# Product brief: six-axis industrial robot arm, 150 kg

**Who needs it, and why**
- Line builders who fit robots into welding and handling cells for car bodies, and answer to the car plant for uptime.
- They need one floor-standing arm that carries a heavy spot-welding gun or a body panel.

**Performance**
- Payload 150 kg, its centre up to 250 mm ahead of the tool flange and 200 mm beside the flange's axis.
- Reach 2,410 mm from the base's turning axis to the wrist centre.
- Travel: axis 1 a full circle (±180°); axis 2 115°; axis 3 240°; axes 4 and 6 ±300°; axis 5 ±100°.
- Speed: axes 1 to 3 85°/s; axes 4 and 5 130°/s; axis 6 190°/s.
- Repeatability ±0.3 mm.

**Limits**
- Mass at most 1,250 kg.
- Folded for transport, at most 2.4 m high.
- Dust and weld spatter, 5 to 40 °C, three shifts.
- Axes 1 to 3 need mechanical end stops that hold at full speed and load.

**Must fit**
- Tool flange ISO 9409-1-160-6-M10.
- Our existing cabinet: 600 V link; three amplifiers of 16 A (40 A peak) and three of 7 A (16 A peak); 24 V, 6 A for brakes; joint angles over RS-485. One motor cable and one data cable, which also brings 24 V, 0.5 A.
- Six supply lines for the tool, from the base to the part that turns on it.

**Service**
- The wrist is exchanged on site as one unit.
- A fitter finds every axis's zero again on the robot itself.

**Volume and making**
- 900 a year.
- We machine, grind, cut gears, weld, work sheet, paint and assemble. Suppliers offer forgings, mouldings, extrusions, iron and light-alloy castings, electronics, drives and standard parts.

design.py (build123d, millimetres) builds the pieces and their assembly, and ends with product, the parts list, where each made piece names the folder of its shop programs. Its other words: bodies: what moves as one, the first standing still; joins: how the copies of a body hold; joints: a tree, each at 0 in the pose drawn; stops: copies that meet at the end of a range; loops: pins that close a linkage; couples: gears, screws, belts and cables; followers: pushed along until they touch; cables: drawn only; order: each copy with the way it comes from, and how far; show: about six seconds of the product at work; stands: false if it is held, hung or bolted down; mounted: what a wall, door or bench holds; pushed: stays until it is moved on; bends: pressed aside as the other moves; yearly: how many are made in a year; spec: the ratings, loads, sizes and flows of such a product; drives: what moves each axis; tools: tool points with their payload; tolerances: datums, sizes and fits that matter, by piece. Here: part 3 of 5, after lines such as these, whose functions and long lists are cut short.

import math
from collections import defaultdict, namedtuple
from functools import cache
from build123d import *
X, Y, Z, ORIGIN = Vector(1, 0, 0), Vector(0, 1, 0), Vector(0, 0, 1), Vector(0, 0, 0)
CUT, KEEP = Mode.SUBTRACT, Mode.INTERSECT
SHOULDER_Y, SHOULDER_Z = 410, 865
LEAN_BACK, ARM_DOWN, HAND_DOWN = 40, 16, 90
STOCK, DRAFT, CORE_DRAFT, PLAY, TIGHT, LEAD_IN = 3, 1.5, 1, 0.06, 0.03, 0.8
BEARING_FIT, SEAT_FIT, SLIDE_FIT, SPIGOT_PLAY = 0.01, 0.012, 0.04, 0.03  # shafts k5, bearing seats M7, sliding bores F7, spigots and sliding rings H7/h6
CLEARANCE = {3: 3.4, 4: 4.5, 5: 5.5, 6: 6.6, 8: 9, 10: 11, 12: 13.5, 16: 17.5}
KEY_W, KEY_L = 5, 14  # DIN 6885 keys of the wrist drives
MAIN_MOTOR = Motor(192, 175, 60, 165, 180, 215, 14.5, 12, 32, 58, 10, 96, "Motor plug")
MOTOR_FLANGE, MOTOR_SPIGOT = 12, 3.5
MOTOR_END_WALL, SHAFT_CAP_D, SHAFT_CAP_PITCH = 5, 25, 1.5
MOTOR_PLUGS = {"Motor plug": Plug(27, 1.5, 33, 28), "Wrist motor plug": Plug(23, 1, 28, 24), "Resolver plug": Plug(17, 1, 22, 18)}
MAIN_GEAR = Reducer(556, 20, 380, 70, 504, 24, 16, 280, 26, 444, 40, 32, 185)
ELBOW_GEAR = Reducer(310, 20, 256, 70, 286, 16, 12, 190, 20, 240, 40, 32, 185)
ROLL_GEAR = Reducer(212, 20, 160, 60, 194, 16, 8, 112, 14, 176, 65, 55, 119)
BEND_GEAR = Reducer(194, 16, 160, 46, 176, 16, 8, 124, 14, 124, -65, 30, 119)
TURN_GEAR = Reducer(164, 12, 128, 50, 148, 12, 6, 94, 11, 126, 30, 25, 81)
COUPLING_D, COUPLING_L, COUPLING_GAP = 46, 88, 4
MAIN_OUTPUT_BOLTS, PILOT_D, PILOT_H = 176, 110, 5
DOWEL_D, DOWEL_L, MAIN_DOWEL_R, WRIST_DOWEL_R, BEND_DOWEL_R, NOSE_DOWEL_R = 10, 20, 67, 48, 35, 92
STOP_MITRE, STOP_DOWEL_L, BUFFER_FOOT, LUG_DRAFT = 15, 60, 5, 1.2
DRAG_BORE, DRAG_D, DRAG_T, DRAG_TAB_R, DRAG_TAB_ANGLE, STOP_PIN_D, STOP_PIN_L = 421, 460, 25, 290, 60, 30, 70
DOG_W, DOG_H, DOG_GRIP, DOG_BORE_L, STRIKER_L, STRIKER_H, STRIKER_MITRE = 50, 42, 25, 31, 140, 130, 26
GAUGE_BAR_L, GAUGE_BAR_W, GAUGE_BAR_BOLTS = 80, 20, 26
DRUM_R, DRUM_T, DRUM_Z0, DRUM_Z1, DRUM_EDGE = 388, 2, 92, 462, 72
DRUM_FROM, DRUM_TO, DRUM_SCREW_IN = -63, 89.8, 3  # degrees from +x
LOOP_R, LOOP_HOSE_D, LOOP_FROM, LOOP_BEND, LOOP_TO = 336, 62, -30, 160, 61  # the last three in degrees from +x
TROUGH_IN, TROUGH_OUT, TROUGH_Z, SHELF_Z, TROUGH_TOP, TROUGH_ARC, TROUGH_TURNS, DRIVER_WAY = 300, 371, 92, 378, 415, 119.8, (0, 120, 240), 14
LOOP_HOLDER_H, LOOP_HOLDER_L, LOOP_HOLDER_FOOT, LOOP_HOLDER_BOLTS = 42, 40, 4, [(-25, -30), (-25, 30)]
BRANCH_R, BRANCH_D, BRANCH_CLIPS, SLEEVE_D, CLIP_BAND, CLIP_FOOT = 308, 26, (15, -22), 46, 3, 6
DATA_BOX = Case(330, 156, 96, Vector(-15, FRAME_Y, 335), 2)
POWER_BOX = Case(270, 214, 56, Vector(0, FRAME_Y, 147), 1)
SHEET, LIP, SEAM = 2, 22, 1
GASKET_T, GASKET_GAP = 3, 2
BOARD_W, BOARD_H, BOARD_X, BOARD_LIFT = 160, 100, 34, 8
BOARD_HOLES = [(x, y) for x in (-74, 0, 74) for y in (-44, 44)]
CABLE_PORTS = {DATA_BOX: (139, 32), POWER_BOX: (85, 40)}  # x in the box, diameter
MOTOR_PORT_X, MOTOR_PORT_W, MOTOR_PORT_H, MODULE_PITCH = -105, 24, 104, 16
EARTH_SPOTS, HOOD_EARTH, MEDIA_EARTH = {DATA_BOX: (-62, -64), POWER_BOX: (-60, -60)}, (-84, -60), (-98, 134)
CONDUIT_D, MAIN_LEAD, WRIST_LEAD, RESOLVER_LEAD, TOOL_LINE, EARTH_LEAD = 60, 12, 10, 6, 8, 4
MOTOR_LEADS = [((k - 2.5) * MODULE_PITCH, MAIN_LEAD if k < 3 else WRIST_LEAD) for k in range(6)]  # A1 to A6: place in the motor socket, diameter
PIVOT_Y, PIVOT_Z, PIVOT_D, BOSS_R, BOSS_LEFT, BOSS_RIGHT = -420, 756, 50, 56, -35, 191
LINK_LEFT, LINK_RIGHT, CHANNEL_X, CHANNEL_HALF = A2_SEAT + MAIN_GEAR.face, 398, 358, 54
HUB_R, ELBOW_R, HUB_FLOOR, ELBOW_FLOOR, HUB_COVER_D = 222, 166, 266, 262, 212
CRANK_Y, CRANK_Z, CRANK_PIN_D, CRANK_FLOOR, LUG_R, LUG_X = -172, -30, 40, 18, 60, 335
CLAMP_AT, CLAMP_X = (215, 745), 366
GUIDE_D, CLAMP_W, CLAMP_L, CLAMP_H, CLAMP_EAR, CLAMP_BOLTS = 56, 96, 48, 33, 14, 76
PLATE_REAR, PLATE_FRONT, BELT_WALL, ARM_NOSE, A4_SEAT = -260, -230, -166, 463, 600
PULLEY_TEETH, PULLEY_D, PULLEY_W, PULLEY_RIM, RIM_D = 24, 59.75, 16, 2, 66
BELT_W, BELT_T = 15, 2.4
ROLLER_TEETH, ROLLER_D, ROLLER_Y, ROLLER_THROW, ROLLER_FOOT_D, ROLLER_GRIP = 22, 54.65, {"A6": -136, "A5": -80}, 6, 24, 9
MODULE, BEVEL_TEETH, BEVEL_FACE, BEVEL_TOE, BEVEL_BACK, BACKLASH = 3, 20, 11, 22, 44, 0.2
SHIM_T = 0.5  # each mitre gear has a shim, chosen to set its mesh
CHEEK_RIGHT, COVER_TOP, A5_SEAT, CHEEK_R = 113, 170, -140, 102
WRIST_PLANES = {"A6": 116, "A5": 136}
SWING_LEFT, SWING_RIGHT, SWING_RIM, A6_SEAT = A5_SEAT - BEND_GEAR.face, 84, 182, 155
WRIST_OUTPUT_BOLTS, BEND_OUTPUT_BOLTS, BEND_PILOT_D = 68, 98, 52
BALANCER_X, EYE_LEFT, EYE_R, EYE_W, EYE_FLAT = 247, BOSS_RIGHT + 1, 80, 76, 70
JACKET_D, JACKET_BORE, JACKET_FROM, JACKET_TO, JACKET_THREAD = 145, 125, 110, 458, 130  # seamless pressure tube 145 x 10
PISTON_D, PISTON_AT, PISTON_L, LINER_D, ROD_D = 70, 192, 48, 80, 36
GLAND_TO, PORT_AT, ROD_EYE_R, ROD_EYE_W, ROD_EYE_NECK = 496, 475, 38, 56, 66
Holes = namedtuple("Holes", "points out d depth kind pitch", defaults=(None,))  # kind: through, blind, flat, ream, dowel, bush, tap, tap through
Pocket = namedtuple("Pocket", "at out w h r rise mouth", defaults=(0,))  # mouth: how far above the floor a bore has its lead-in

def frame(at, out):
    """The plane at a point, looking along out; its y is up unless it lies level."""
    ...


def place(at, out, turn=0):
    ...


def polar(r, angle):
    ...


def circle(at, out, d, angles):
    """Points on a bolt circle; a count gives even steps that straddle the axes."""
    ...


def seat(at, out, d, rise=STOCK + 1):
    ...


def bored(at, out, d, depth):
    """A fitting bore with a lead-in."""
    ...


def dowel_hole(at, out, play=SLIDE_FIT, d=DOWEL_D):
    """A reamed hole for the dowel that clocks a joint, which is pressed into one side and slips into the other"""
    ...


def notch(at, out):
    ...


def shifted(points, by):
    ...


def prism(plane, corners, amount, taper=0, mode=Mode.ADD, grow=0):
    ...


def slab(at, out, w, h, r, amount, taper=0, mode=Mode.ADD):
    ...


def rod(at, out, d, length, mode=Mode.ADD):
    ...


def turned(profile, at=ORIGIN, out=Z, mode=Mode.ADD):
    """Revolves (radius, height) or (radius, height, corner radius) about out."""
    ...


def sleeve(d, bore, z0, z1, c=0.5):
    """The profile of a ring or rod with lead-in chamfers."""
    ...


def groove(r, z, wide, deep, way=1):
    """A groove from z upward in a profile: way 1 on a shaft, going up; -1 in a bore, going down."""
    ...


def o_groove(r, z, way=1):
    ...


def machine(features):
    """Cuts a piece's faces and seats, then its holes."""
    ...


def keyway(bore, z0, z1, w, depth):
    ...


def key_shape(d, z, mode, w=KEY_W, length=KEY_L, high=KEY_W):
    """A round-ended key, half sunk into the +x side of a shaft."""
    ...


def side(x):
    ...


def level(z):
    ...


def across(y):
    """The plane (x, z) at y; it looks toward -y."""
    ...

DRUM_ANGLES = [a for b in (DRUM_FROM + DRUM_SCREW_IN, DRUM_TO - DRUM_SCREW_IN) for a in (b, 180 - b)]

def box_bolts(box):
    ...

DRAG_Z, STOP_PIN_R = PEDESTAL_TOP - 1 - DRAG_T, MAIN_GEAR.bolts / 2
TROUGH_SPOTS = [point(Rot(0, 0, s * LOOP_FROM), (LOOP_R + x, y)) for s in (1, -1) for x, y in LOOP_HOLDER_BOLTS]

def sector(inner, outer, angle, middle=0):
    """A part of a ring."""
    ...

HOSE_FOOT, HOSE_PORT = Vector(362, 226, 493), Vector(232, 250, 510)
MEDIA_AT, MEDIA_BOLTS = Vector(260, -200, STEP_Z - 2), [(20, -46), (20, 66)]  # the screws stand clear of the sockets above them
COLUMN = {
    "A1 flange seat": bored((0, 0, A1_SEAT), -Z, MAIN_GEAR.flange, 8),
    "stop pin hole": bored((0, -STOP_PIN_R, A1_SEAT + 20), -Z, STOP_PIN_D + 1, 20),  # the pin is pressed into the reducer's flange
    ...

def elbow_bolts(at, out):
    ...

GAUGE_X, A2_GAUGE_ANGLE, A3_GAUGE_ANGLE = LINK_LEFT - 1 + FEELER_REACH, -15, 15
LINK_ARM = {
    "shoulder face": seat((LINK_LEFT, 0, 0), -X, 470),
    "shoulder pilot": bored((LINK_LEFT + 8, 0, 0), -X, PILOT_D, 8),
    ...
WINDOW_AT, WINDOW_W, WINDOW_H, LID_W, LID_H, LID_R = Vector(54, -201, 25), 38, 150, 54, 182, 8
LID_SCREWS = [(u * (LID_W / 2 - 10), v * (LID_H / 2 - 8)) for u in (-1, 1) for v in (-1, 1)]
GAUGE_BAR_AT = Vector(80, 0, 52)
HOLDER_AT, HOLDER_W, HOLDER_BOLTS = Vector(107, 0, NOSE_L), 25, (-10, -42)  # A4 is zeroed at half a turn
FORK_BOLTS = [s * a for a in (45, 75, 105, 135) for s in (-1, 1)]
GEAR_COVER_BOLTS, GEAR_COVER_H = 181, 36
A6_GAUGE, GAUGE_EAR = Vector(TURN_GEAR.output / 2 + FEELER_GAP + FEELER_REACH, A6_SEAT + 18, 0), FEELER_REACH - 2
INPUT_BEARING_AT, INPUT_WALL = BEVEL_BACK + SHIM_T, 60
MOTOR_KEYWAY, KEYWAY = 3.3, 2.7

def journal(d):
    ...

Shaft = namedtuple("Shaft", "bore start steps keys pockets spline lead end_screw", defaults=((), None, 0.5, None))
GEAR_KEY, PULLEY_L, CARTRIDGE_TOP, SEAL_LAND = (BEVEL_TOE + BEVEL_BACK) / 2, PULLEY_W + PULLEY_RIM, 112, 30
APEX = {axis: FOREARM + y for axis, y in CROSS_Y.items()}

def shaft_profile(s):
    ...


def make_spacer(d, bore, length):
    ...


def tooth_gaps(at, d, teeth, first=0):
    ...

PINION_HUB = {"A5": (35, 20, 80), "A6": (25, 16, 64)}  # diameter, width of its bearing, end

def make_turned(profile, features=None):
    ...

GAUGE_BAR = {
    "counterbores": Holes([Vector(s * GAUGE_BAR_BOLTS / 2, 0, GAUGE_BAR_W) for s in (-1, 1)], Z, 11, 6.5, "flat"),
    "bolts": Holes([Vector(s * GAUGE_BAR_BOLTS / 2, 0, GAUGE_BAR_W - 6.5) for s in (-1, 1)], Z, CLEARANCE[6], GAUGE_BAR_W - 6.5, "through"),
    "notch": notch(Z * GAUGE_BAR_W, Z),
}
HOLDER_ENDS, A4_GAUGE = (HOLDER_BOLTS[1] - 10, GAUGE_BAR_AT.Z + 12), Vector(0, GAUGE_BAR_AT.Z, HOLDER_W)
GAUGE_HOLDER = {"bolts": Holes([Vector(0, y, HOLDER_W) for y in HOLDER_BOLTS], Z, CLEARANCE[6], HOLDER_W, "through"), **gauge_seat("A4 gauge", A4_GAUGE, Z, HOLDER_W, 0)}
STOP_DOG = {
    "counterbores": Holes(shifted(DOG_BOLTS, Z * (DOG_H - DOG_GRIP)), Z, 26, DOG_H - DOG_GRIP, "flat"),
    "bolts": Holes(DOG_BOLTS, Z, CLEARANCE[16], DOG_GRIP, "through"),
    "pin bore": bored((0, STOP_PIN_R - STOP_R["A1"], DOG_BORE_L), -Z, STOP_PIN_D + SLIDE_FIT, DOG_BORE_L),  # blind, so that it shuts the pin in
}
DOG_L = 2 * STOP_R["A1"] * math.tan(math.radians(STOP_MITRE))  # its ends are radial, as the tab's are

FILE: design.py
def make_gauge_bar(features=GAUGE_BAR):
    half = GAUGE_BAR_L / 2
    with BuildPart() as p:
        prism(across(GAUGE_BAR_W / 2), [(-half, 0), (half, 0), (half - GAUGE_BAR_W, GAUGE_BAR_W), (GAUGE_BAR_W - half, GAUGE_BAR_W)], GAUGE_BAR_W)
        machine(features)
    return p.part


def make_gauge_holder(features=GAUGE_HOLDER):
    with BuildPart() as p:
        slab((0, HOLDER_ENDS[0], HOLDER_W / 2), Y, HOLDER_W, HOLDER_W, 0, HOLDER_ENDS[1] - HOLDER_ENDS[0])
        machine(features)
    return p.part


def make_mitred_bar(length, wide, high, mitre, features=None):
    flare = wide / 2 * math.tan(math.radians(mitre))
    with BuildPart() as p:
        prism(level(0), [(sx * (length / 2 + sy * flare), sy * wide / 2) for sx, sy in ((-1, -1), (1, -1), (1, 1), (-1, 1))], high)
        machine(features or {})
    return p.part


def make_stop_block(stop, features=None):
    return make_mitred_bar(stop.length, stop.w, stop.h, stop.mitre, features)


def make_stop_dog(features=STOP_DOG):
    return make_mitred_bar(DOG_L, DOG_W, DOG_H, STOP_MITRE, features)


def make_striker():
    return make_mitred_bar(STRIKER_L, DOG_W, STRIKER_H, STRIKER_MITRE)


# ---------------------------------------------------------------- counterbalance
# Nitrogen between jacket and liner presses through a floating separator on oil, which flows through the gland to the rod side of the piston:
# 1.48 litres of gas at 100 bar and 28 kN as drawn, 90 bar upright, 140 bar and 6,700 N m with the link arm level.
# A fast stroke from upright to level gives 180 bar, or 195 at 40 C: under four fifths of the 250 bar that vessel and burst disc are rated for

LINK_POSE = Pos(0, SHOULDER_Y, SHOULDER_Z) * Rot(LEAN_BACK, 0, 0)
PIVOT, CRANK = Vector(BALANCER_X, PIVOT_Y, PIVOT_Z), (LINK_POSE * Pos(BALANCER_X, CRANK_Y, CRANK_Z)).position
BALANCER_L = (CRANK - PIVOT).length
PISTON_TO, ROD_FROM, ROD_TO = PISTON_AT + PISTON_L, PISTON_AT + 30, round(BALANCER_L) - ROD_EYE_NECK
STUD_D, STUD_PITCH, STUD_L, RELIEF_R, RELIEF_L = 27, 2, 28, 12, 4
LINER_FROM, LINER_TO, GLAND_FROM, GLAND_NOSE, SEPARATOR_AT, SEPARATOR_L = JACKET_FROM + 8, 410, 404, 520, 322, 46
BAND_W, BAND_T, GUIDED_PLAY, SEAL_LEAD = 10, 1.5, 0.4, 2.8
PORT_D, PORT_PITCH, PORT_R, BONDED_T, OIL_WAY_D, OIL_WAY_R, GAS_PORT_AT = 12, 1.5, JACKET_D / 2 - 3, 1.5, 8, (28, 52), 93
GAS_WAY_R, BOTTOM_CONE_TO = PORT_R - 15, 81  # the gas way meets the floor of its port
# The jacket is butt-welded through its whole wall, in a 60 degree V with the bottom's spigot as backing, and proof-tested at 360 bar.
# It is tacked with the gland screwed home, filling valve opposite gas valve, and a shim, ground to suit,
# brings the filling valve to the top when the eye is tight
WELD_DEEP, WELD_HALF, TIMING_SHIM = (JACKET_D - JACKET_BORE) / 2 - 1, 5, 1
# Piston and gland are tightened with face spanners, and the rod is held by two flats under the bellows, which never reach the wiper
SPANNER_PIN, SPANNER_DEEP, ROD_FLATS, ROD_FLATS_L, ROD_FLATS_AT = 8, 10, 32, 20, ROD_TO - 34

Seal = namedtuple("Seal", "bore outside width at")
PISTON_SEAL, ROD_SEAL, WIPER = Seal(60, PISTON_D, 7, PISTON_AT + 20), Seal(ROD_D, 44, 7, GLAND_NOSE - 22), Seal(ROD_D, 44, 5, GLAND_NOSE - 8)
# The separator has a pair of seals toward the gas and a pair toward the oil, and a guide band between them.
# With the link arm upright it stands 20 short of the gland: 145 cm3 of oil in reserve
OUTER_SEAL, INNER_SEAL = Seal(JACKET_BORE - 8, JACKET_BORE, 7, SEPARATOR_AT + 6), Seal(LINER_D, 88, 7, SEPARATOR_AT + 6)
OIL_SIDE, SEPARATOR_BAND = SEPARATOR_AT + SEPARATOR_L - 6 - OUTER_SEAL.width, SEPARATOR_AT + (SEPARATOR_L - BAND_W) / 2
PISTON_BANDS, ROD_BANDS = (PISTON_AT + 5, PISTON_AT + 33), (GLAND_FROM + 10, GLAND_NOSE - 38)
SEALS = {"bottom": LINER_FROM + 7, "stud": PISTON_TO - 7, "jacket": LINER_TO + 8}


def stud(z, way):
    """A fine-pitch stud with its relief, from the shoulder at z."""
    return [(r, z + way * h) for r, h in ((RELIEF_R, 0), (RELIEF_R, RELIEF_L), (STUD_D / 2, RELIEF_L), (STUD_D / 2, STUD_L - 1.5), (RELIEF_R, STUD_L), (0, STUD_L))]


def seal_groove(r, seal, way=1):
    return groove(r, seal.at, seal.width, r - seal.bore / 2 if way > 0 else seal.outside / 2 - r, way)


def port(name, way, z):
    """A spot face for a bonded seal, and a thread M12 x 1.5 to ISO 9974-1."""
    return {f"{name} face": Holes([way * (PORT_R + 4) + Z * z], way, 22, 4, "flat"), f"{name} port": Holes([way * PORT_R + Z * z], way, PORT_D, 14, "tap", PORT_PITCH)}


IN_LINER, IN_JACKET, PISTON_R, GLAND_R = (PISTON_D - PLAY) / 2, (JACKET_BORE - 0.1) / 2, (PISTON_D - GUIDED_PLAY) / 2, (ROD_D + GUIDED_PLAY) / 2
EYE_BEARING_D, EYE_BEARING_W, EYE_SHOULDER_D, PIVOT_SPACER_D, NIPPLE_D = 80, 40, 72, 60, 6
EYE_BEARING_AT, EYE_SEAT_R = BALANCER_X - EYE_LEFT - EYE_BEARING_W / 2, (EYE_BEARING_D - SEAT_FIT) / 2
CYLINDER_EYE_PROFILE = [
    (EYE_SHOULDER_D / 2, 0), *sleeve(2 * EYE_R, 0, 0, EYE_W, 5)[:4], (EYE_SEAT_R + LEAD_IN, EYE_W), (EYE_SEAT_R, EYE_W - LEAD_IN),
    (EYE_SEAT_R, EYE_BEARING_AT), (EYE_SHOULDER_D / 2, EYE_BEARING_AT)]
CYLINDER_EYE = {
    "flat": Pocket(Vector(EYE_FLAT - TIMING_SHIM, 0, EYE_W / 2), X, 110, 110, 25, EYE_R - EYE_FLAT + TIMING_SHIM),
    "thread": Holes([Vector(EYE_FLAT - TIMING_SHIM, 0, BALANCER_X - EYE_LEFT)], X, STUD_D, 32, "tap through", STUD_PITCH),
    "nipple": Holes([Vector(0, EYE_R, BALANCER_X - EYE_LEFT)], Y, NIPPLE_D, 8, "tap"),
    "grease way": Holes([Vector(0, EYE_R - 10, BALANCER_X - EYE_LEFT)], Y, 4, 31, "through"),
}
CYLINDER_BOTTOM_PROFILE = [
    *stud(EYE_FLAT, -1)[::-1], (46, EYE_FLAT), (JACKET_D / 2, BOTTOM_CONE_TO), (JACKET_D / 2, JACKET_FROM - WELD_HALF), (JACKET_D / 2 - WELD_DEEP, JACKET_FROM),
    (IN_JACKET, JACKET_FROM), (IN_JACKET, LINER_FROM - 1), (IN_JACKET - 1, LINER_FROM), (IN_LINER, LINER_FROM),
    *o_groove(IN_LINER, SEALS["bottom"]), (IN_LINER, LINER_FROM + 12), (IN_LINER - 1, LINER_FROM + 14), (0, LINER_FROM + 14)]
VENT_WAY = Vector(*polar(1, 135))
CYLINDER_BOTTOM = {
    **port("gas", Y, GAS_PORT_AT), "gas way": Holes([Vector(0, GAS_WAY_R, LINER_FROM)], Z, 5, LINER_FROM - GAS_PORT_AT - 3, "blind"),
    "vent": Holes([VENT_WAY * JACKET_D / 2 + Z * GAS_PORT_AT], VENT_WAY, 5, JACKET_D / 2 - 20, "blind"),
    "vent way": Holes([VENT_WAY * 20 + Z * (LINER_FROM + 14)], Z, 6, LINER_FROM + 18 - GAS_PORT_AT, "blind"),
}
JACKET_LAND = JACKET_TO - 31
JACKET_PROFILE = [
    (JACKET_BORE / 2, JACKET_FROM), (JACKET_D / 2 - WELD_DEEP, JACKET_FROM), (JACKET_D / 2, JACKET_FROM + WELD_HALF), (JACKET_D / 2, JACKET_TO), (JACKET_THREAD / 2, JACKET_TO),
    *groove(JACKET_THREAD / 2, JACKET_LAND, 5, 0.3, -1)[:3], (JACKET_THREAD / 2 - 1.1, JACKET_LAND), (JACKET_BORE / 2, JACKET_LAND - SEAL_LEAD)]
GLAND_PROFILE = [
    (GLAND_R, GLAND_FROM), (IN_LINER - 1, GLAND_FROM), (IN_LINER, GLAND_FROM + 1), (IN_LINER, LINER_TO), (IN_JACKET - 1, LINER_TO), (IN_JACKET, LINER_TO + 2), *o_groove(IN_JACKET, SEALS["jacket"]),
    (IN_JACKET, JACKET_TO - 25), (JACKET_THREAD / 2, JACKET_TO - 23), (JACKET_THREAD / 2, JACKET_TO - 5), (JACKET_THREAD / 2 - 2, JACKET_TO - 5), (JACKET_THREAD / 2 - 2, JACKET_TO), (JACKET_D / 2, JACKET_TO), (JACKET_D / 2, GLAND_TO - 4),
    (JACKET_D / 2 - 4, GLAND_TO), (32, GLAND_TO), (32, GLAND_NOSE - 1), (31, GLAND_NOSE), (GLAND_R, GLAND_NOSE), *seal_groove(GLAND_R, WIPER, -1), *seal_groove(GLAND_R, ROD_SEAL, -1),
    *[q for z in ROD_BANDS[::-1] for q in groove(GLAND_R, z, BAND_W, BAND_T - GUIDED_PLAY / 2, -1)]]
PORTS = {"filler": -Y, "drain": Y}
GLAND = {
    **{key: holes for name, way in PORTS.items() for key, holes in port(name, way, PORT_AT).items()},
    **{f"{name} way": Holes([way * (PORT_R - 17) + Z * PORT_AT], way, OIL_WAY_D + 1, PORT_R - 15 - OIL_WAY_R[0], "blind") for name, way in PORTS.items()},
    "oil ways": Holes([way * r + Z * GLAND_FROM for way in PORTS.values() for r in OIL_WAY_R], -Z, OIL_WAY_D, PORT_AT - GLAND_FROM, "blind"),
    "spanner holes": Holes(circle(Z * GLAND_TO, Z, 100, 4), Z, SPANNER_PIN, SPANNER_DEEP, "blind"),
}
LINER_PROFILE = [
    (PISTON_D / 2 + 1, LINER_FROM), (LINER_D / 2, LINER_FROM), (LINER_D / 2, LINER_TO - SEAL_LEAD), (LINER_D / 2 - 1, LINER_TO),
    (PISTON_D / 2 + 1, LINER_TO), (PISTON_D / 2, LINER_TO - SEAL_LEAD), (PISTON_D / 2, LINER_FROM + SEAL_LEAD)]
SEPARATOR_R, SEPARATOR_BORE = (JACKET_BORE - GUIDED_PLAY) / 2, LINER_D + GUIDED_PLAY
SEPARATOR_RING = sleeve(2 * SEPARATOR_R, SEPARATOR_BORE, SEPARATOR_AT, SEPARATOR_AT + SEPARATOR_L, 1)
SEPARATOR_PROFILE = [
    *SEPARATOR_RING[:2], *seal_groove(SEPARATOR_R, OUTER_SEAL), *groove(SEPARATOR_R, SEPARATOR_BAND, BAND_W, BAND_T - GUIDED_PLAY / 2), *seal_groove(SEPARATOR_R, OUTER_SEAL._replace(at=OIL_SIDE)),
    *SEPARATOR_RING[2:6], *seal_groove(SEPARATOR_BORE / 2, INNER_SEAL._replace(at=OIL_SIDE), -1), *seal_groove(SEPARATOR_BORE / 2, INNER_SEAL, -1), *SEPARATOR_RING[6:]]
PISTON_GROOVES = [groove(PISTON_R, z, BAND_W, BAND_T - GUIDED_PLAY / 2) for z in PISTON_BANDS]
PISTON_PROFILE = [
    (STUD_D / 2, PISTON_AT), (PISTON_R - 1, PISTON_AT), (PISTON_R, PISTON_AT + 2), *PISTON_GROOVES[0], *seal_groove(PISTON_R, PISTON_SEAL), *PISTON_GROOVES[1], (PISTON_R, PISTON_TO - 2),
    (PISTON_R - 1, PISTON_TO), (ROD_D / 2 + 0.5, PISTON_TO), (ROD_D / 2, PISTON_TO - 0.5), *o_groove(ROD_D / 2, SEALS["stud"], -1), (ROD_D / 2, ROD_FROM), (STUD_D / 2, ROD_FROM)]
PISTON = {"spanner holes": Holes(circle(Z * PISTON_AT, -Z, 47, 4), -Z, SPANNER_PIN, SPANNER_DEEP, "blind")}
PISTON_ROD = {f"flat {k + 1}": Pocket(way * ROD_FLATS / 2 + Z * ROD_FLATS_AT, way, ROD_D, ROD_FLATS_L, 5, (ROD_D - ROD_FLATS) / 2) for k, way in enumerate((X, -X))}
ROD_R = (ROD_D - PLAY) / 2
PISTON_ROD_PROFILE = [*stud(ROD_FROM, -1)[::-1], (ROD_R - 1, ROD_FROM), (ROD_R, ROD_FROM + SEAL_LEAD), (ROD_R, ROD_TO - SEAL_LEAD), (ROD_R - 1, ROD_TO), *stud(ROD_TO, 1)]
ROD_EYE_BORE, ROD_EYE_HALF, ROD_NEEDLE_W, ROD_EYE_SEAL = 50, 24, 20, 4
ROD_EYE = {
    "bore": bored(Z * -0.5, Z, ROD_EYE_BORE - SEAT_FIT, ROD_EYE_W + 0.5),
    "thread": Holes([Vector(-ROD_EYE_NECK, 0, ROD_EYE_W / 2)], -X, STUD_D, 46, "tap through", STUD_PITCH),
    "nipple": Holes([Vector(0, -ROD_EYE_R, ROD_EYE_W / 2)], -Y, NIPPLE_D, 14, "tap through"),
}
PIVOT_END = BALANCER_X + EYE_BEARING_W / 2
PIVOT_PIN_L, CRANK_PIN_L, PIN_PLAY = PIVOT_END - BOSS_LEFT - 2, LUG_X - LINK_LEFT - CRANK_FLOOR - 3, 0.02  # the pins' bearing seats are g6
PIVOT_PIN_PROFILE = [
    (0, -PIVOT_PIN_L), *sleeve(PIVOT_D + TIGHT, 0, -PIVOT_PIN_L, BOSS_RIGHT - PIVOT_END, 1)[:3], *sleeve(PIVOT_D - PIN_PLAY, 0, BOSS_RIGHT - PIVOT_END, 0, 1)[1:5]]
PIVOT_PIN = {"left thread": Holes([Z * -PIVOT_PIN_L], -Z, 12, 24, "tap"), "right thread": Holes([ORIGIN], Z, 12, 24, "tap")}
PIVOT_SPACER_L = PIVOT_END - EYE_BEARING_W - BOSS_RIGHT
CRANK_PIN_R = (CRANK_PIN_D - PIN_PLAY) / 2
CRANK_PIN_PROFILE = [(5.5, -CRANK_PIN_L), (CRANK_PIN_R - 1, -CRANK_PIN_L), (CRANK_PIN_R, 2 - CRANK_PIN_L), (CRANK_PIN_R, -2.5), (19.5, -2.5), (19.5, 0), (33, 0), (33, 6), (31, 8), (5.5, 8)]
PIN_CAP_T = 9
PIN_CAP_PROFILE = [(PIVOT_SPACER_D / 2, 0), (PIVOT_SPACER_D / 2, 1), *sleeve(78, 0, 1, PIN_CAP_T, 1)[:4], (CLEARANCE[12] / 2, PIN_CAP_T), (CLEARANCE[12] / 2, 0)]


def make_cylinder_eye():
    return make_turned(CYLINDER_EYE_PROFILE, CYLINDER_EYE)


def make_cylinder_bottom():
    return make_turned(CYLINDER_BOTTOM_PROFILE, CYLINDER_BOTTOM)


def make_jacket():
    return make_turned(JACKET_PROFILE)


def make_gland():
    return make_turned(GLAND_PROFILE, GLAND)


def make_liner():
    return make_turned(LINER_PROFILE)


def make_separator():
    return make_turned(SEPARATOR_PROFILE)


def make_piston():
    return make_turned(PISTON_PROFILE, PISTON)


def make_piston_rod():
    return make_turned(PISTON_ROD_PROFILE, PISTON_ROD)


def make_pivot_pin():
    return make_turned(PIVOT_PIN_PROFILE, PIVOT_PIN)


def make_crank_pin():
    return make_turned(CRANK_PIN_PROFILE)


def make_pin_cap():
    return make_turned(PIN_CAP_PROFILE)


def rod_eye_outline():
    with BuildSketch() as sketch:
        Circle(ROD_EYE_R)
        Rectangle(ROD_EYE_NECK, 2 * ROD_EYE_HALF, align=(Align.MAX, Align.CENTER))
        fillet(sketch.vertices().filter_by_position(Axis.X, -40, -10), 16)
    return sketch.sketch


def make_rod_eye():
    with BuildPart() as p:
        extrude(rod_eye_outline(), ROD_EYE_W)
        machine(ROD_EYE)
    return p.part


BELLOWS_FOLDS, BELLOWS_ROOT, BELLOWS_PITCH, BELLOWS_WALL = (44, 50, 52, 52, 51, 48, 43, 37), 27, 13, 2


def bellows_inside():
    """Its folds are deep enough to follow the whole stroke."""
    z = GLAND_NOSE + 3
    folds = [q for k, r in enumerate(BELLOWS_FOLDS) for q in ((r, z + (k + 0.5) * BELLOWS_PITCH), (BELLOWS_ROOT, z + (k + 1) * BELLOWS_PITCH))]
    return [(31.9, GLAND_TO + 1), (31.9, z), *folds, (ROD_R - 0.1, ROD_TO - 21), (ROD_R - 0.1, ROD_TO - 3)]


def bellows_outside():
    inside = bellows_inside()
    cuffs = [(r + BELLOWS_WALL, z + shift) for (r, z), shift in zip(inside[:2] + inside[-2:], (0, -BELLOWS_WALL, BELLOWS_WALL, 0))]
    return [*cuffs[:2], *[(r + 3 * BELLOWS_WALL, z) for r, z in inside[2:-2]], *cuffs[2:]]


def make_bellows():
    return make_turned([*bellows_inside(), *bellows_outside()[::-1]])


# ---------------------------------------------------------------- conduit guide and sheet metal

CUFF_END, CUFF_TAIL, CUFF_SOCKET, CLAMP_GAP, CLAMP_ARCH = 52, 34, 27, 0.5, 33
# On the arm the conduit ends in an elbow whose mouth lies along A3, so that it clears the link arm's head in every pose
ELBOW_BEND, ELBOW_RISE, ELBOW_REACH = 45, 26, 40
GUIDE_L = CLAMP_AT[1] - CLAMP_AT[0] - 2 * CUFF_SOCKET
CLAMP_HOLES = [Vector(s * CLAMP_BOLTS / 2, 0, CLAMP_EAR) for s in (-1, 1)]
CLAMP_SADDLE = {"bolts": Holes(shifted(CLAMP_HOLES, Z * (-CLAMP_EAR - CLAMP_GAP)), Z, CLEARANCE[8], CLAMP_H, "through")}
CLAMP_CAP = {"bolts": Holes(CLAMP_HOLES, Z, CLEARANCE[8], CLAMP_EAR, "through")}


def make_guide_tube():
    with BuildPart() as p:
        rod(ORIGIN, Z, GUIDE_D, GUIDE_L)
        rod(ORIGIN, Z, GUIDE_D - 2 * SHEET, GUIDE_L, CUT)
    return p.part


def clamp_section(cap):
    with BuildSketch(Plane.XZ) as sketch:
        if cap:
            Circle(CLAMP_ARCH)
            RectangleRounded(CLAMP_W, 2 * CLAMP_EAR, 3)
        else:
            RectangleRounded(CLAMP_W, 2 * CLAMP_H, 3)
        Circle(GUIDE_D / 2, mode=CUT)
        with Locations((0, CLAMP_GAP if cap else -CLAMP_GAP)):
            Rectangle(200, 100, align=(Align.CENTER, Align.MAX if cap else Align.MIN), mode=CUT)
    return sketch.sketch


def make_clamp_saddle():
    with BuildPart() as p:
        extrude(clamp_section(False), CLAMP_L / 2, both=True)
        machine(CLAMP_SADDLE)
    return p.part


def make_clamp_cap():
    with BuildPart() as p:
        extrude(clamp_section(True), CLAMP_L / 2, both=True)
        machine(CLAMP_CAP)
    return p.part


DRUM_H = DRUM_Z1 - DRUM_Z0


def make_drum_wall():
    with BuildPart() as p:
        with BuildSketch(Plane.XZ.rotated((0, 0, DRUM_FROM))):
            with Locations((DRUM_R + DRUM_T / 2, 0)):
                Rectangle(DRUM_T, DRUM_H)
        revolve(axis=Axis.Z, revolution_arc=DRUM_TO - DRUM_FROM)
        ways = [Vector(*polar(1, a)) for a in DRUM_ANGLES[::2]]
        machine({k: Holes([way * (DRUM_R + 5) + Z * s * (DRUM_H / 2 - DRUM_EDGE) for s in (-1, 1)], way, CLEARANCE[6], 10, "through") for k, way in enumerate(ways)})
    return p.part


def make_trough_floor():
    with BuildPart() as p:
        extrude(sector(TROUGH_IN, TROUGH_OUT, TROUGH_ARC), SHEET, dir=Z)
        pierce([(q.X, q.Y) for q in TROUGH_SPOTS], CLEARANCE[6], 0, SHEET)
    return p.part


def make_trough_shelf():
    """The loop's upper run slides on it, on the side that the bend never reaches"""
    with BuildPart() as p:
        extrude(sector(TROUGH_IN, TROUGH_OUT, TROUGH_ARC), SHEET, dir=Z)
        pierce([(q.X, q.Y) for q in TROUGH_SPOTS], DRIVER_WAY, 0, SHEET)
    return p.part


def make_trough_wall():
    with BuildPart() as p:
        extrude(sector(TROUGH_IN - SHEET, TROUGH_IN, TROUGH_ARC), TROUGH_TOP - TROUGH_Z, dir=Z)
    return p.part


def folded(plane, path, t, length):
    """Sheet along a path of its middle line, bent to an inside radius of one thickness."""
    with BuildSketch(plane) as sketch:
        with BuildLine():
            FilletPolyline(*path, radius=1.5 * t)
        trace(line_width=t)
    extrude(sketch.sketch, length / 2, both=True)


def pierce(spots, d, z0, z1):
    machine({"holes": Holes([Vector(*s, z1) for s in spots], Z, d, z1 - z0, "through")})


def hood_places(box):
    return [(k + 0.5) * box.w / box.hoods - box.w / 2 for k in range(box.hoods)]


def hood_screws(box, width):
    return [(sx * (width / 2 - 14), sy * (box.h / 2 - 20)) for sx in (-1, 1) for sy in (-1, 1)]


def flange_screws(name, at=(0, 0)):
    w, h, _ = HOUSINGS[name]
    return [(at[0] + sx * (w / 2 - 12), at[1] + sy * (h / 2 + 7)) for sx in (-1, 1) for sy in (-1, 1)]


def panel_holes(layout, pose, t):
    """Round holes for bulkhead necks; a window and four clinch nut holes for each rectangular housing."""
    with BuildSketch(Plane(pose)) as sketch:
        for name, spots in layout.items():
            with Locations(*spots):
                RectangleRounded(*[v - INSERT_INSET for v in HOUSINGS[name][:2]], 3) if name in HOUSINGS else Circle((NECK_D + NECK_PLAY) / 2)
            if name in HOUSINGS:
                with Locations(*flange_screws(name, *spots)):
                    Circle(CLINCH_D / 2)
    extrude(sketch.sketch, -t, mode=CUT)


NECK_D, NECK_PLAY, STANDOFF_D, CLINCH_D, SIDE_SOCKET_Z, INSERT_INSET = 20, 0.5, 4.2, 5.4, 46, 20
HOUSINGS, CONTACTS = {"Multi-pole socket": (68, 78, 112), "Motor socket": (56, 118, 24)}, {"Multi-pole socket": (3, 4, 17, 13), "Motor socket": (6, 6, 6.5, MODULE_PITCH)}
MOTOR_PANEL, MOTOR_SIDE = {"Motor socket": [(0, 0)]}, place((-DATA_BOX.w / 2, 0, SIDE_SOCKET_Z), -X, 90)
DATA_PANEL, DATA_SIDE = {"Data socket": [(0, 0)]}, place((DATA_BOX.w / 2, -46, SIDE_SOCKET_Z), X)
POWER_PANEL = {"Multi-pole socket": [(-84, 8)], "Round socket": [(-12, 38), (35, -18), (58, -68), (-18, -62)], "Air valve": [(92, 22)]}
MEDIA_PANEL = {"Multi-pole socket": [(-98, 72)], "Round socket": [(-32, 120), (46, 108), (-36, 62), (10, 60), (56, 56)], "Air valve": [(110, 74)]}
STANDOFF_SPOTS = [(BOARD_X + x, y) for x, y in BOARD_HOLES]


def tray_path(box):
    x, top = box.w / 2 - SHEET / 2, box.d - 1.5 * SHEET - GASKET_GAP
    return [(LIP - x, top), (-x, top), (-x, SHEET / 2), (x, SHEET / 2), (x, top), (x - LIP, top)]


def hood_path(box, inset=SHEET / 2, end=0.5):
    y, top = box.h / 2 - inset, box.d - inset
    return [(-y, end), (-y, top), (y, top), (y, end)]


def make_tray(box):
    with BuildPart() as p:
        folded(Plane.XZ, tray_path(box), SHEET, box.h - 2 * (SHEET + GASKET_GAP))
        pierce(box_bolts(box), CLEARANCE[6], 0, SHEET)
        pierce([(CABLE_PORTS[box][0], 0)], CABLE_PORTS[box][1], 0, SHEET)
        pierce([EARTH_SPOTS[box]], CLEARANCE[6], 0, SHEET)
        pierce(hood_screws(box, box.w), CLINCH_D, box.d / 2, box.d)
        if box is DATA_BOX:
            pierce(STANDOFF_SPOTS, STANDOFF_D, 0, SHEET)
            slab(X * MOTOR_PORT_X, Z, MOTOR_PORT_W, MOTOR_PORT_H, 6, SHEET, mode=CUT)
            panel_holes(MOTOR_PANEL, MOTOR_SIDE, SHEET)
            panel_holes(DATA_PANEL, DATA_SIDE, SHEET)
    return p.part


def make_hood(box):
    with BuildPart() as p:
        folded(Plane.YZ, hood_path(box), SHEET, box.w / box.hoods - SEAM)
        pierce(hood_screws(box, box.w / box.hoods), CLEARANCE[4], box.d - SHEET, box.d)
        if box is POWER_BOX:
            pierce([HOOD_EARTH], 6, box.d - SHEET, box.d)
            panel_holes(POWER_PANEL, Pos(Z * box.d), SHEET)
    return p.part


STRAP_PATH = hood_path(DATA_BOX, 1.5 * SHEET + GASKET_GAP, SHEET + 1)
STRAP_NUTS = [(x + u, v) for x in hood_places(DATA_BOX) for u, v in hood_screws(DATA_BOX, DATA_BOX.w / 2) if abs(x + u) < LIP]


def make_seam_strap():
    """It joins the data box's two hoods from behind"""
    with BuildPart() as p:
        folded(Plane.YZ, STRAP_PATH, SHEET, 2 * LIP)
        pierce(STRAP_NUTS, CLINCH_D, DATA_BOX.d / 2, DATA_BOX.d)
    return p.part


def make_gasket(box):
    """Foam tape all round the inside of a hood; the tray's lips and edges press it by a third"""
    (first, *bends, end), width = hood_path(box, SHEET), box.w / box.hoods
    with BuildPart() as p:
        prism(side(-width / 2), [first, *[(*q, SHEET) for q in bends], end, *hood_path(box, SHEET + GASKET_T)[::-1]], width)
        slab(Z * LIP, Z, width - 2 * LIP, box.h, 0, box.d, mode=CUT)
        pierce(hood_screws(box, width), CLEARANCE[4], box.d / 2, box.d)
    return p.part


BRACKET_T, MEDIA_L, MEDIA_FACE = 4, 280, -28
MEDIA_PATH = [(33, BRACKET_T / 2), (MEDIA_FACE - BRACKET_T / 2, BRACKET_T / 2), (MEDIA_FACE - BRACKET_T / 2, 152)]


def make_media_bracket():
    with BuildPart() as p:
        folded(Plane.XZ, MEDIA_PATH, BRACKET_T, MEDIA_L)
        pierce(MEDIA_BOLTS, CLEARANCE[8], 0, BRACKET_T)
        panel_holes(MEDIA_PANEL, place(X * MEDIA_FACE, X), BRACKET_T)
        rod((MEDIA_FACE, *MEDIA_EARTH), -X, 6, BRACKET_T, CUT)
    return p.part


HOSE_T, HOSE_FACE, HOSE_CLAMP, HOSE_SLANT = 6, 34, (80, 118), 35
HOSE_PATH = [(-24, HOSE_T / 2), (HOSE_FACE + HOSE_T / 2, HOSE_T / 2), (HOSE_FACE + HOSE_T / 2, 200)]
HOSE_OUTLINE = [(-26, 0), (26, 0), (26, 30), (108, 66), (138, 110), (52, 170), (-26, 58)]
HOSE_BOLTS = [Vector(HOSE_FACE + HOSE_T, *HOSE_CLAMP) + Vector(0, *polar(s * CLAMP_BOLTS / 2, -HOSE_SLANT)) for s in (-1, 1)]


def make_hose_bracket():
    with BuildPart() as p:
        folded(Plane.XZ, HOSE_PATH, HOSE_T, 400)
        prism(side(-50), HOSE_OUTLINE, 100, mode=KEEP)
        pierce([(0, q.Y - HOSE_FOOT.Y) for q in COLUMN["hose bracket bolts"].points], CLEARANCE[8], 0, HOSE_T)
        machine({"clamp bolts": Holes(HOSE_BOLTS, X, CLEARANCE[8], HOSE_T, "through")})
    return p.part


HUB_COVER_SCREWS = [(q.Y, q.Z) for q in LINK_ARM["cover screws"].points]


def make_hub_cover():
    with BuildPart() as p:
        rod(ORIGIN, Z, HUB_COVER_D, SHEET)
        pierce(HUB_COVER_SCREWS, CLEARANCE[5], 0, SHEET)
    return p.part


def make_belt_case_lid():
    with BuildPart() as p:
        slab(ORIGIN, Z, LID_W, LID_H, LID_R, SHEET)
        pierce(LID_SCREWS, CLEARANCE[5], 0, SHEET)
    return p.part


BOARD_T = 1.6
BOARD_RESOLVER_PLUGS, BOARD_DATA_PLUG = [(x, y) for x in (30, 60) for y in (-26, 0, 26)], (-62, 0)


def make_resolver_board():
    with BuildPart() as p:
        slab(ORIGIN, Z, BOARD_W, BOARD_H, 0, BOARD_T)
        pierce(BOARD_HOLES, 3.2, 0, BOARD_T)
    return p.part


# ---------------------------------------------------------------- bought units and standard parts

PLUG_ASIDE, PLUG_RISE, PLUG_REACH, SOCKET_L = 18, 23, 55, 10


def make_ring(d, bore, z0, z1):
    return make_turned(sleeve(d, bore, z0, z1, 0.3))


def make_split_ring(d, bore, width):
    with BuildPart() as p:
        add(make_spacer(d, bore, width))
        slab(X * d / 2, Z, d, 3, 0, width, mode=CUT)
    return p.part


def make_bearing_ring(seat_d, race, width):
    r, edge, half = seat_d / 2, math.copysign(0.3, race - seat_d), width / 5 + PLAY / 2 * (seat_d > race)
    ridge = [(race / 2, width), *groove(race / 2, width / 2 - half, 2 * half, 1.2, -1), (race / 2, 0)]
    return make_turned([(r + edge, 0), (r, 0.3), (r, width - 0.3), (r + edge, width), *ridge])

def motor_sockets(m):
    """Power and resolver sockets, on the motor's +x side."""
    return {m.plug: Vector(m.square / 2, -PLUG_ASIDE, m.body - 25), "Resolver plug": Vector(m.square / 2, PLUG_ASIDE, m.body + m.cap / 2)}


def stator_d(m):
    return m.square - 36


def make_motor_housing(m):
    corner, end = m.bolts / 2 / math.sqrt(2), m.body + m.cap
    with BuildPart() as p:
        slab(ORIGIN, Z, m.square, m.square, 12, MOTOR_FLANGE)
        with BuildSketch():
            Rectangle(m.square, m.square)
            with GridLocations(2 * corner + 36, 2 * corner + 36, 2, 2):
                RectangleRounded(60, 60, 11, mode=CUT)
            Circle(m.square * 0.575, mode=KEEP)
        extrude(amount=m.body)
        with BuildSketch(level(2 * MOTOR_FLANGE), level(m.body - 46)):  # the seams of the two end shields
            Rectangle(m.square + 2, m.square + 2)
            Rectangle(m.square - 2, m.square - 2, mode=CUT)
        extrude(amount=1.5, mode=CUT)
        with BuildSketch(level(m.body)):
            RegularPolygon(m.cap_flats / 2, 8, major_radius=False, rotation=22.5)
        extrude(amount=m.cap)
        chamfer(p.edges().group_by(Axis.Z)[-1], 3)
        slab((m.square / 2 - 15, PLUG_ASIDE - 8, m.body), Z, 30, 46, 3, m.cap - 4)
        turned(sleeve(m.spigot - SPIGOT_PLAY, 0, -MOTOR_SPIGOT, 2))
        for name, at in motor_sockets(m).items():
            rod(at, X, MOTOR_PLUGS[name].thread, SOCKET_L)
        bearing, bore = m.shaft + 4, stator_d(m) / 2
        turned([(0, -4), (bearing, -4), (bearing, 16), (bore, 16), (bore, m.body - 16), (bearing, m.body - 16), (bearing, m.body), (45, m.body), (45, end - MOTOR_END_WALL), (0, end - MOTOR_END_WALL)], mode=CUT)
        rod(Z * end, -Z, SHAFT_CAP_D, MOTOR_END_WALL, CUT)
        machine({"bolts": Holes(circle(Z * MOTOR_FLANGE, Z, m.bolts, 4), Z, m.hole, MOTOR_FLANGE, "through")})
    return p.part


def make_motor_shaft_cap():
    r, lead = SHAFT_CAP_D / 2, 0.5
    return make_turned([(0, -MOTOR_END_WALL), (r - lead, -MOTOR_END_WALL), (r, lead - MOTOR_END_WALL), (r, 0), (16, 0), (16, 4), (13, 4), (13, 14, 3), (0, 14)])


def make_motor_stator(m):
    bore, out, top = m.rotor / 2 + 1, stator_d(m) / 2, m.body - 46
    return make_turned([(bore, 32), (bore + 3, 32), (bore + 3, 19, 5), (out - 5, 19, 5), (out - 5, 32), (out, 32), (out, top - 13), (out - 5, top - 13), (out - 5, top, 5), (bore + 3, top, 5), (bore + 3, top - 13), (bore, top - 13)])


def make_motor_rotor(m):
    r, race, top = journal(m.shaft) / 2, m.shaft / 2 + 4 - PLAY / 2, m.body - 59
    with BuildPart() as p:
        turned([(0, -m.shaft_l), (r - 1, -m.shaft_l), (r, 1 - m.shaft_l), (r, -COUPLING_GAP), (race, -COUPLING_GAP), (race, 16), (race + 4, 16), (race + 4, 32),
                (m.rotor / 2, 32), (m.rotor / 2, top), (race + 4, top), (race + 4, m.body - 16), (race, m.body - 16), (race, m.body + 28), (0, m.body + 28)])
        key_shape(m.shaft, -m.shaft_l / 2 - 2, Mode.ADD, m.key, m.shaft_l - 12, 6)
    return p.part


def race_starts(g):
    return (6 - g.body_l, g.flange_t - 6 - g.race)


def grease_ports(points, out):
    """A reducer is filled through one port until fresh grease leaves by the other."""
    return Holes(points, out, 10, 10, "tap", 1)


def ring_seats(g):
    return circle(Z * (g.flange_t - 9 * (g is BEND_GEAR)), Z, g.bolts, g.count)


CASE_HOLES = {
    MAIN_GEAR: {
        "grease": grease_ports(circle(Z * MAIN_GEAR.flange_t, Z, MAIN_GEAR.bolts, (60, 240)), Z),
        "stop pin": Holes([Vector(0, -STOP_PIN_R, MAIN_GEAR.flange_t)], Z, STOP_PIN_D, MAIN_GEAR.flange_t, "through"),
        "notch pin": Holes(circle(Z * MAIN_GEAR.flange_t, Z, MAIN_GEAR.bolts, (A2_GAUGE_ANGLE,)), Z, 8, 13, "tap")},
    ELBOW_GEAR: {f"grease {k + 1}": grease_ports([way * ELBOW_GEAR.flange / 2 + Z * ELBOW_GEAR.flange_t / 2], way) for k, way in enumerate((Y, -Y))},
    ROLL_GEAR: {},
    BEND_GEAR: {"counterbores": Holes(shifted(ring_seats(BEND_GEAR), Z * 9), Z, 14, 9, "flat"), "cover": Holes(circle(Z * BEND_GEAR.flange_t, Z, GEAR_COVER_BOLTS, 8), Z, 5, 10, "tap")},
    TURN_GEAR: {},
}


def make_reducer_case(g):
    body, rim, race, (low, high) = (g.body - PLAY) / 2, (g.flange - SPIGOT_PLAY) / 2, g.carrier / 2 + g.race, race_starts(g)
    profile = [(race, -g.body_l), (body - 1, -g.body_l), (body, 1 - g.body_l), (body, 0), (rim - 1, 0), (rim, 1), (rim, g.flange_t - 1), (rim - 1, g.flange_t), (race, g.flange_t),
               (race, high), (g.carrier / 2 + 1, high), (g.carrier / 2 + 1, low + g.race), (race, low + g.race)]
    return make_turned(profile, {"bolts": Holes(circle(Z * g.flange_t, Z, g.bolts, g.count), Z, CLEARANCE[g.screw], g.flange_t, "through"), **CASE_HOLES[g]})


PINION_SEAL = PINION_HUB["A5"][2] - 2
TURN_PORTS = circle(Z * (TURN_GEAR.face + PILOT_H), Z, 24, 2)  # the A6 reducer's grease ports open on its input's end
OUTPUT_HOLES = {
    MAIN_GEAR: {"bolts": Holes(circle(Z * MAIN_GEAR.face, Z, MAIN_OUTPUT_BOLTS, 16), Z, 16, 30, "tap")},
    ELBOW_GEAR: {"bolts": Holes(elbow_bolts(Z * ELBOW_GEAR.face, Z), Z, 12, 24, "tap")},
    ROLL_GEAR: {
        "bolts": Holes(circle(Z * ROLL_GEAR.face, Z, 124, FORK_BOLTS), Z, 10, 20, "tap"), "shaft way": seat(ORIGIN, Z, 42, 80),
        "seal": seat(Z * (APEX["A5"] - PINION_SEAL - A4_SEAT), Z, 50, 20), "bearing": bored(Z * (ROLL_GEAR.face - 13 - SHIM_T), Z, 62 - SEAT_FIT, 20 + SHIM_T),
        "flat": Pocket(GAUGE_BAR_AT, X, 100, GAUGE_BAR_W + 2, 0, 10), "gauge": Holes([GAUGE_BAR_AT + Y * q.X for q in GAUGE_BAR["bolts"].points], X, 6, 14, "tap"),
        **{f"grease {k + 1}": grease_ports([way * ROLL_GEAR.output / 2 + Z * 42], way) for k, way in enumerate((Y, -Y))}},
    BEND_GEAR: {
        "counterbores": Holes(circle(Z * BEND_GEAR.flange_t, Z, BEND_OUTPUT_BOLTS, 12), Z, 20, 14, "flat"),
        "bolts": Holes(circle(Z * (BEND_GEAR.flange_t - 14), Z, BEND_OUTPUT_BOLTS, 12), Z, CLEARANCE[12], 67, "through"),
        "dowel": dowel_hole((0, BEND_DOWEL_R, BEND_GEAR.face), -Z), "grease": grease_ports(circle(Z * BEND_GEAR.flange_t, Z, 54, 2), Z)},
    TURN_GEAR: {
        "bolts": Holes(circle(Z * TURN_GEAR.face, Z, WRIST_OUTPUT_BOLTS, 8), Z, 10, 22, "tap"), "notch": notch((-TURN_GEAR.output / 2, 0, A6_GAUGE.Y - A6_SEAT), -X),
        "grease": grease_ports(TURN_PORTS, Z), "anvil ways": Holes(TURN_PORTS, Z, 9, TURN_GEAR.face, "through")},
}
for gear, r in ((MAIN_GEAR, MAIN_DOWEL_R), (ELBOW_GEAR, MAIN_DOWEL_R), (ROLL_GEAR, WRIST_DOWEL_R), (TURN_GEAR, WRIST_DOWEL_R)):
    OUTPUT_HOLES[gear]["dowel"] = dowel_hole((0, r, gear.face), Z, 0)
OUTPUT_PILOT = {MAIN_GEAR: (PILOT_D, PILOT_H), ELBOW_GEAR: (PILOT_D, PILOT_H), ROLL_GEAR: (72, 7), BEND_GEAR: (BEND_PILOT_D, PILOT_H), TURN_GEAR: (46, PILOT_H)}
COLLAR = (-36, -16)  # the eccentrics of a wrist reducer's input lie between the halves of the carrier
INPUT_SEALS = {MAIN_GEAR: (45, 62, 8), ELBOW_GEAR: (45, 62, 8), ROLL_GEAR: (ROLL_GEAR.input, 70, 8), BEND_GEAR: (BEND_GEAR.input, 42, 7), TURN_GEAR: (45, 62, 8)}


def carrier_back(g):
    return min(-g.body_l, g.face - PILOT_H)


def make_reducer_output(g):
    (pilot, high), (shaft, seal, wide), in_wrist = OUTPUT_PILOT[g], INPUT_SEALS[g], g not in (MAIN_GEAR, ELBOW_GEAR)
    with BuildPart() as p:
        rod(Z * g.flange_t, -Z, g.carrier - PLAY, g.flange_t + max(g.body_l, -g.face))
        if g.face > 0:
            turned([(0, g.flange_t), (g.carrier / 2 + 4, g.flange_t), (g.carrier / 2 + 4, g.flange_t + 1), (g.output / 2, g.flange_t + 1), (g.output / 2, g.face - 1), (g.output / 2 - 1, g.face), (0, g.face)])
        turned(sleeve(pilot - PLAY, 0, g.face - high, g.face + high))
        rod(Z * (16 if g is ROLL_GEAR else 11), -Z, shaft + (PLAY if in_wrist else 1), 100, CUT)
        rod(Z * carrier_back(g), Z, seal, wide, CUT)
        if in_wrist:
            turned(sleeve(shaft + 9, 0, COLLAR[0] - PLAY, COLLAR[1] + PLAY), mode=CUT)
        machine(OUTPUT_HOLES[g])
    return p.part


def make_main_input(reach):
    """The input shaft of a main reducer whose motor flange lies reach behind its seat."""
    shoulder_z, end = COUPLING_GAP + COUPLING_L - reach, MAIN_MOTOR.shaft_l + 2 - reach
    with BuildPart() as p:
        turned(sleeve(INPUT_SEALS[MAIN_GEAR][0], 0, shoulder_z, 10, 1))
        turned(sleeve(journal(MAIN_GEAR.input), 0, end, shoulder_z + 5))
        key_shape(MAIN_GEAR.input, (end + shoulder_z) / 2, Mode.ADD, MAIN_MOTOR.key, 28, 6)
    return p.part


def make_hollow_input(g, bore, top, floor):
    with BuildPart() as p:
        turned(sleeve(g.input, bore + SLIDE_FIT, carrier_back(g), top))
        turned(sleeve(g.input + 8, g.input - 2, *COLLAR))
        keyway(bore, carrier_back(g), floor, KEY_W, KEYWAY)
        if floor < top:
            rod(Z * floor, Z, bore + 2, top - floor)
    return p.part


def make_turn_input():
    shaft = INPUT_SEALS[TURN_GEAR][0]
    steps = [(journal(TURN_GEAR.input), INPUT_BEARING_AT - A6_SEAT), (journal(40), INPUT_BEARING_AT + 15 - A6_SEAT), (shaft, COLLAR[0]), (shaft + 8, COLLAR[1]), (shaft, 10)]
    with BuildPart() as p:
        turned(shaft_profile(Shaft(0, BEVEL_TOE - A6_SEAT, steps, ())))
        key_shape(TURN_GEAR.input, GEAR_KEY - A6_SEAT, CUT)
    return p.part


def make_key():
    with BuildPart() as p:
        key_shape(0, 0, Mode.ADD)
    return p.part


def make_belt(span):
    with BuildPart() as p:
        with BuildSketch():
            with Locations((span / 2, 0)):
                SlotCenterToCenter(span, PULLEY_D + 2 * BELT_T)
                SlotCenterToCenter(span, PULLEY_D, mode=CUT)
            with Locations([(x, s * (PULLEY_D / 2 - 0.6)) for x in range(20, int(span) - 16, 8) for s in (-1, 1)]):
                Ellipse(2.4, 2.6)
        extrude(amount=BELT_W)
    return p.part


def make_screw(d, length, button=False):
    head, high = ({4: 7.6, 5: 9.5, 6: 10.5, 10: 17.5}[d], 0.55 * d) if button else ({3: 5.5, 4: 7, 5: 8.5, 6: 10, 8: 13, 10: 16, 12: 18, 16: 24}[d], d)
    crown = [(head / 2, 0.15 * high), (0.45 * head, 0.45 * high), (0.26 * head, high)] if button else [(head / 2, 0.9 * high), (head / 2 - 0.1 * high, high)]
    with BuildPart() as p:
        turned([(0, -length), (d / 2 - 0.5, -length), (d / 2, 0.5 - length), (d / 2, 0), (head / 2, 0), *crown, (0, high)])
        with BuildSketch(level(high)):
            RegularPolygon(d * (0.31 if button else 0.41), 6, major_radius=False)
        extrude(amount=-0.55 * high, mode=CUT)
    return p.part


def make_nut(d, flats, high):
    with BuildPart() as p:
        with BuildSketch():
            RegularPolygon(flats / 2, 6, major_radius=False)
            Circle(d / 2, mode=CUT)
        extrude(amount=high)
    return p.part


def make_tension_roller():
    wheel = Vector(0, -ROLLER_THROW, WRIST_PLANES["A6"] - CHEEK_RIGHT)
    with BuildPart() as p:
        rod(ORIGIN, Z, ROLLER_FOOT_D, wheel.Z)
        rod(wheel, Z, ROLLER_D, PULLEY_W)
        tooth_gaps(wheel, ROLLER_D, ROLLER_TEETH, 90)
        rod(ORIGIN, Z, CLEARANCE[8], ROLLER_GRIP, CUT)
        rod(Z * ROLLER_GRIP, Z, 14, PULLEY_W, CUT)
    return p.part


def make_buffer(w, h, high, foot, screw, spots):
    with BuildPart() as p:
        slab(ORIGIN, Z, w, h, 4, high)
        pierce(spots, CLEARANCE[screw], 0, foot)
        pierce(spots, 2 * screw, foot, high)
    return p.part


def make_ring_terminal():
    with BuildPart() as p:
        rod(ORIGIN, Z, 11, 1)
        slab(Y * 7, Z, 5, 8, 0, 1)
        rod((0, 9, 2.9), Y, 5.6, 7)
        rod(ORIGIN, Z, 6.5, 1, CUT)
    return p.part


def make_grommet(d, bore):
    r = d / 2
    return make_turned([(bore / 2 + 0.5, -14), (r - 1.5, -14), (r - 1.5, 0), (r + 0.4, 0), (r + 0.4, SHEET), (r + 5, SHEET), (r + 5, 5), (bore / 2 + 2, 5), (bore / 2, 0), (bore / 2, -8)])


def make_motor_grommet():
    with BuildPart() as p:
        slab(Z * SHEET, Z, MOTOR_PORT_W + 10, MOTOR_PORT_H + 10, 11, 3)
        slab(Z * SHEET, -Z, MOTOR_PORT_W + 0.8, MOTOR_PORT_H + 0.8, 6.4, 6)
        for y, d in MOTOR_LEADS:
            pierce([(0, y)], d, -4, 5)
    return p.part


def make_loop_holder():
    """Its ring opens on a hinge and locks into the hose's ribs"""
    (x, _), (_, y) = LOOP_HOLDER_BOLTS
    with BuildPart() as p:
        slab(X * (x + 20), Z, 56, 2 * y + 18, 6, LOOP_HOLDER_FOOT)
        slab(ORIGIN, Z, 40, LOOP_HOLDER_L, 0, 20)
        turned(sleeve(LOOP_HOSE_D + 6, 0, -LOOP_HOLDER_L / 2, LOOP_HOLDER_L / 2), Z * LOOP_HOLDER_H, Y)
        rod((0, -LOOP_HOLDER_L, LOOP_HOLDER_H), Y, LOOP_HOSE_D, 2 * LOOP_HOLDER_L, CUT)
        pierce(LOOP_HOLDER_BOLTS, CLEARANCE[6], 0, LOOP_HOLDER_FOOT)
    return p.part


def clip_rise(bore):
    return CLIP_FOOT + CLIP_BAND + bore / 2


def make_stud_clip(bore):
    with BuildPart() as p:
        add(make_hexagon_fitting(sleeve(8, 0, -10, CLIP_FOOT + 2), 13, CLIP_FOOT - 1))
        turned(sleeve(bore + 2 * CLIP_BAND, bore, -8, 8), Z * clip_rise(bore), Y)
    return p.part


def make_eye_bolt():
    with BuildPart() as p:
        turned([(0, -27), (7, -27), (8, -26), (8, 0), (17.5, 0), (17.5, 6), (9, 14), (0, 14)])
        with Locations(Plane.XZ.shift_origin((0, 0, 34))):
            Torus(24.5, 7)
    return p.part


def make_screw_plug(d, length):
    with BuildPart() as p:
        turned([(0, -length), (d / 2 - 0.5, -length), (d / 2, 0.5 - length), (d / 2, 0), (d / 2 + 2.5, 0), (d / 2 + 2.5, 2.5), (d / 2 + 2, 3), (0, 3)])
        with BuildSketch(level(3)):
            RegularPolygon(d / 4, 6, major_radius=False)
        extrude(amount=-5, mode=CUT)
    return p.part


def make_end_cap(d, high):
    r = d / 2
    return make_turned([(0, -high), (r - 0.5, -high), (r + 0.4, 1 - high), (r + 0.4, 0), (r - 1.5, 0), (r - 1.5, 1.5 - high), (0, 1.5 - high)])


def make_o_ring(bore, cord):
    with BuildPart() as p:
        Torus((bore + cord) / 2, cord / 2)
    return p.part


def make_lip_seal(bore, outside, width):
    """Its heel lies at z = 0, and its lips spread toward +z."""
    b, r, lip = bore / 2, outside / 2, (outside - bore) / 6
    spread = min(lip / 4, 0.4)
    return make_turned([(b, 0), (r, 0), (r, width / 2), (r + spread, width), (r - lip, width), (r - lip, width / 2), (b + lip, width / 2), (b + lip, width), (b - spread, width), (b, width / 2)])


def make_conduit_cuff():
    """The conduit locks by its ribs into the long socket; the short one takes the guide tube."""
    r, neck, collar = CONDUIT_D / 2, GUIDE_D / 2, CLAMP_L / 2 + 0.25
    return make_turned([
        (neck, collar), (r + 2.5, collar), (r + 2.5, CUFF_END), (r + 0.6, CUFF_END), (r, CUFF_END - 1), (r, CUFF_SOCKET), (25, CUFF_SOCKET),
        (25, -CUFF_SOCKET), (neck, -CUFF_SOCKET), (neck, 1 - CUFF_TAIL), (neck + 0.6, -CUFF_TAIL), (32, -CUFF_TAIL), (32, -collar), (neck, -collar)])


def make_conduit_elbow():
    outlet, mouth, deep = Vector(0, ELBOW_BEND - ELBOW_REACH, ELBOW_RISE), Vector(0, -ELBOW_REACH, ELBOW_RISE + ELBOW_BEND), CUFF_END - CUFF_SOCKET
    with BuildPart() as p:
        slab(ORIGIN, Z, CLAMP_W, CLAMP_L, 12, CLAMP_EAR)
        rod(mouth, -Z, CONDUIT_D + 8, deep + 6)
        for d, mode in ((SLEEVE_D + 5, Mode.ADD), (SLEEVE_D, CUT)):
            with BuildSketch(frame(outlet, Y)) as section:
                Circle(d / 2)
            revolve(section.sketch, Axis(outlet + Z * ELBOW_BEND, -X), 80, mode=mode)
            rod(outlet, Y, d, CUFF_TAIL - outlet.Y, mode)
        turned([(0, 0), (CONDUIT_D / 2 + 1, 0), (CONDUIT_D / 2, 1), (CONDUIT_D / 2, deep), (0, deep)], mouth, -Z, CUT)
        machine(CLAMP_CAP)
    return p.part


def make_angle_plug(plug):
    bore, nut, r = plug.thread / 2, plug.nut / 2, plug.barrel / 2
    with BuildPart() as p:
        turned([(bore, 0), (nut, 0), (nut, PLUG_RISE + r + 1, 4), (0, PLUG_RISE + r + 1), (0, SOCKET_L), (bore, SOCKET_L)])
        turned([(0, 0), (r - 2, 0), (r - 2, 20), (r, 20), (r, 42), (r - 3, 45), (r - 4, PLUG_REACH), (0, PLUG_REACH)], Z * PLUG_RISE, X)
    return p.part


NECK_L, SOCKET_FLANGE = 15, 5


def neck():
    turned([(0, 0), (NECK_D / 2, 0), (NECK_D / 2, 1 - NECK_L), (NECK_D / 2 - 1, -NECK_L), (0, -NECK_L)])
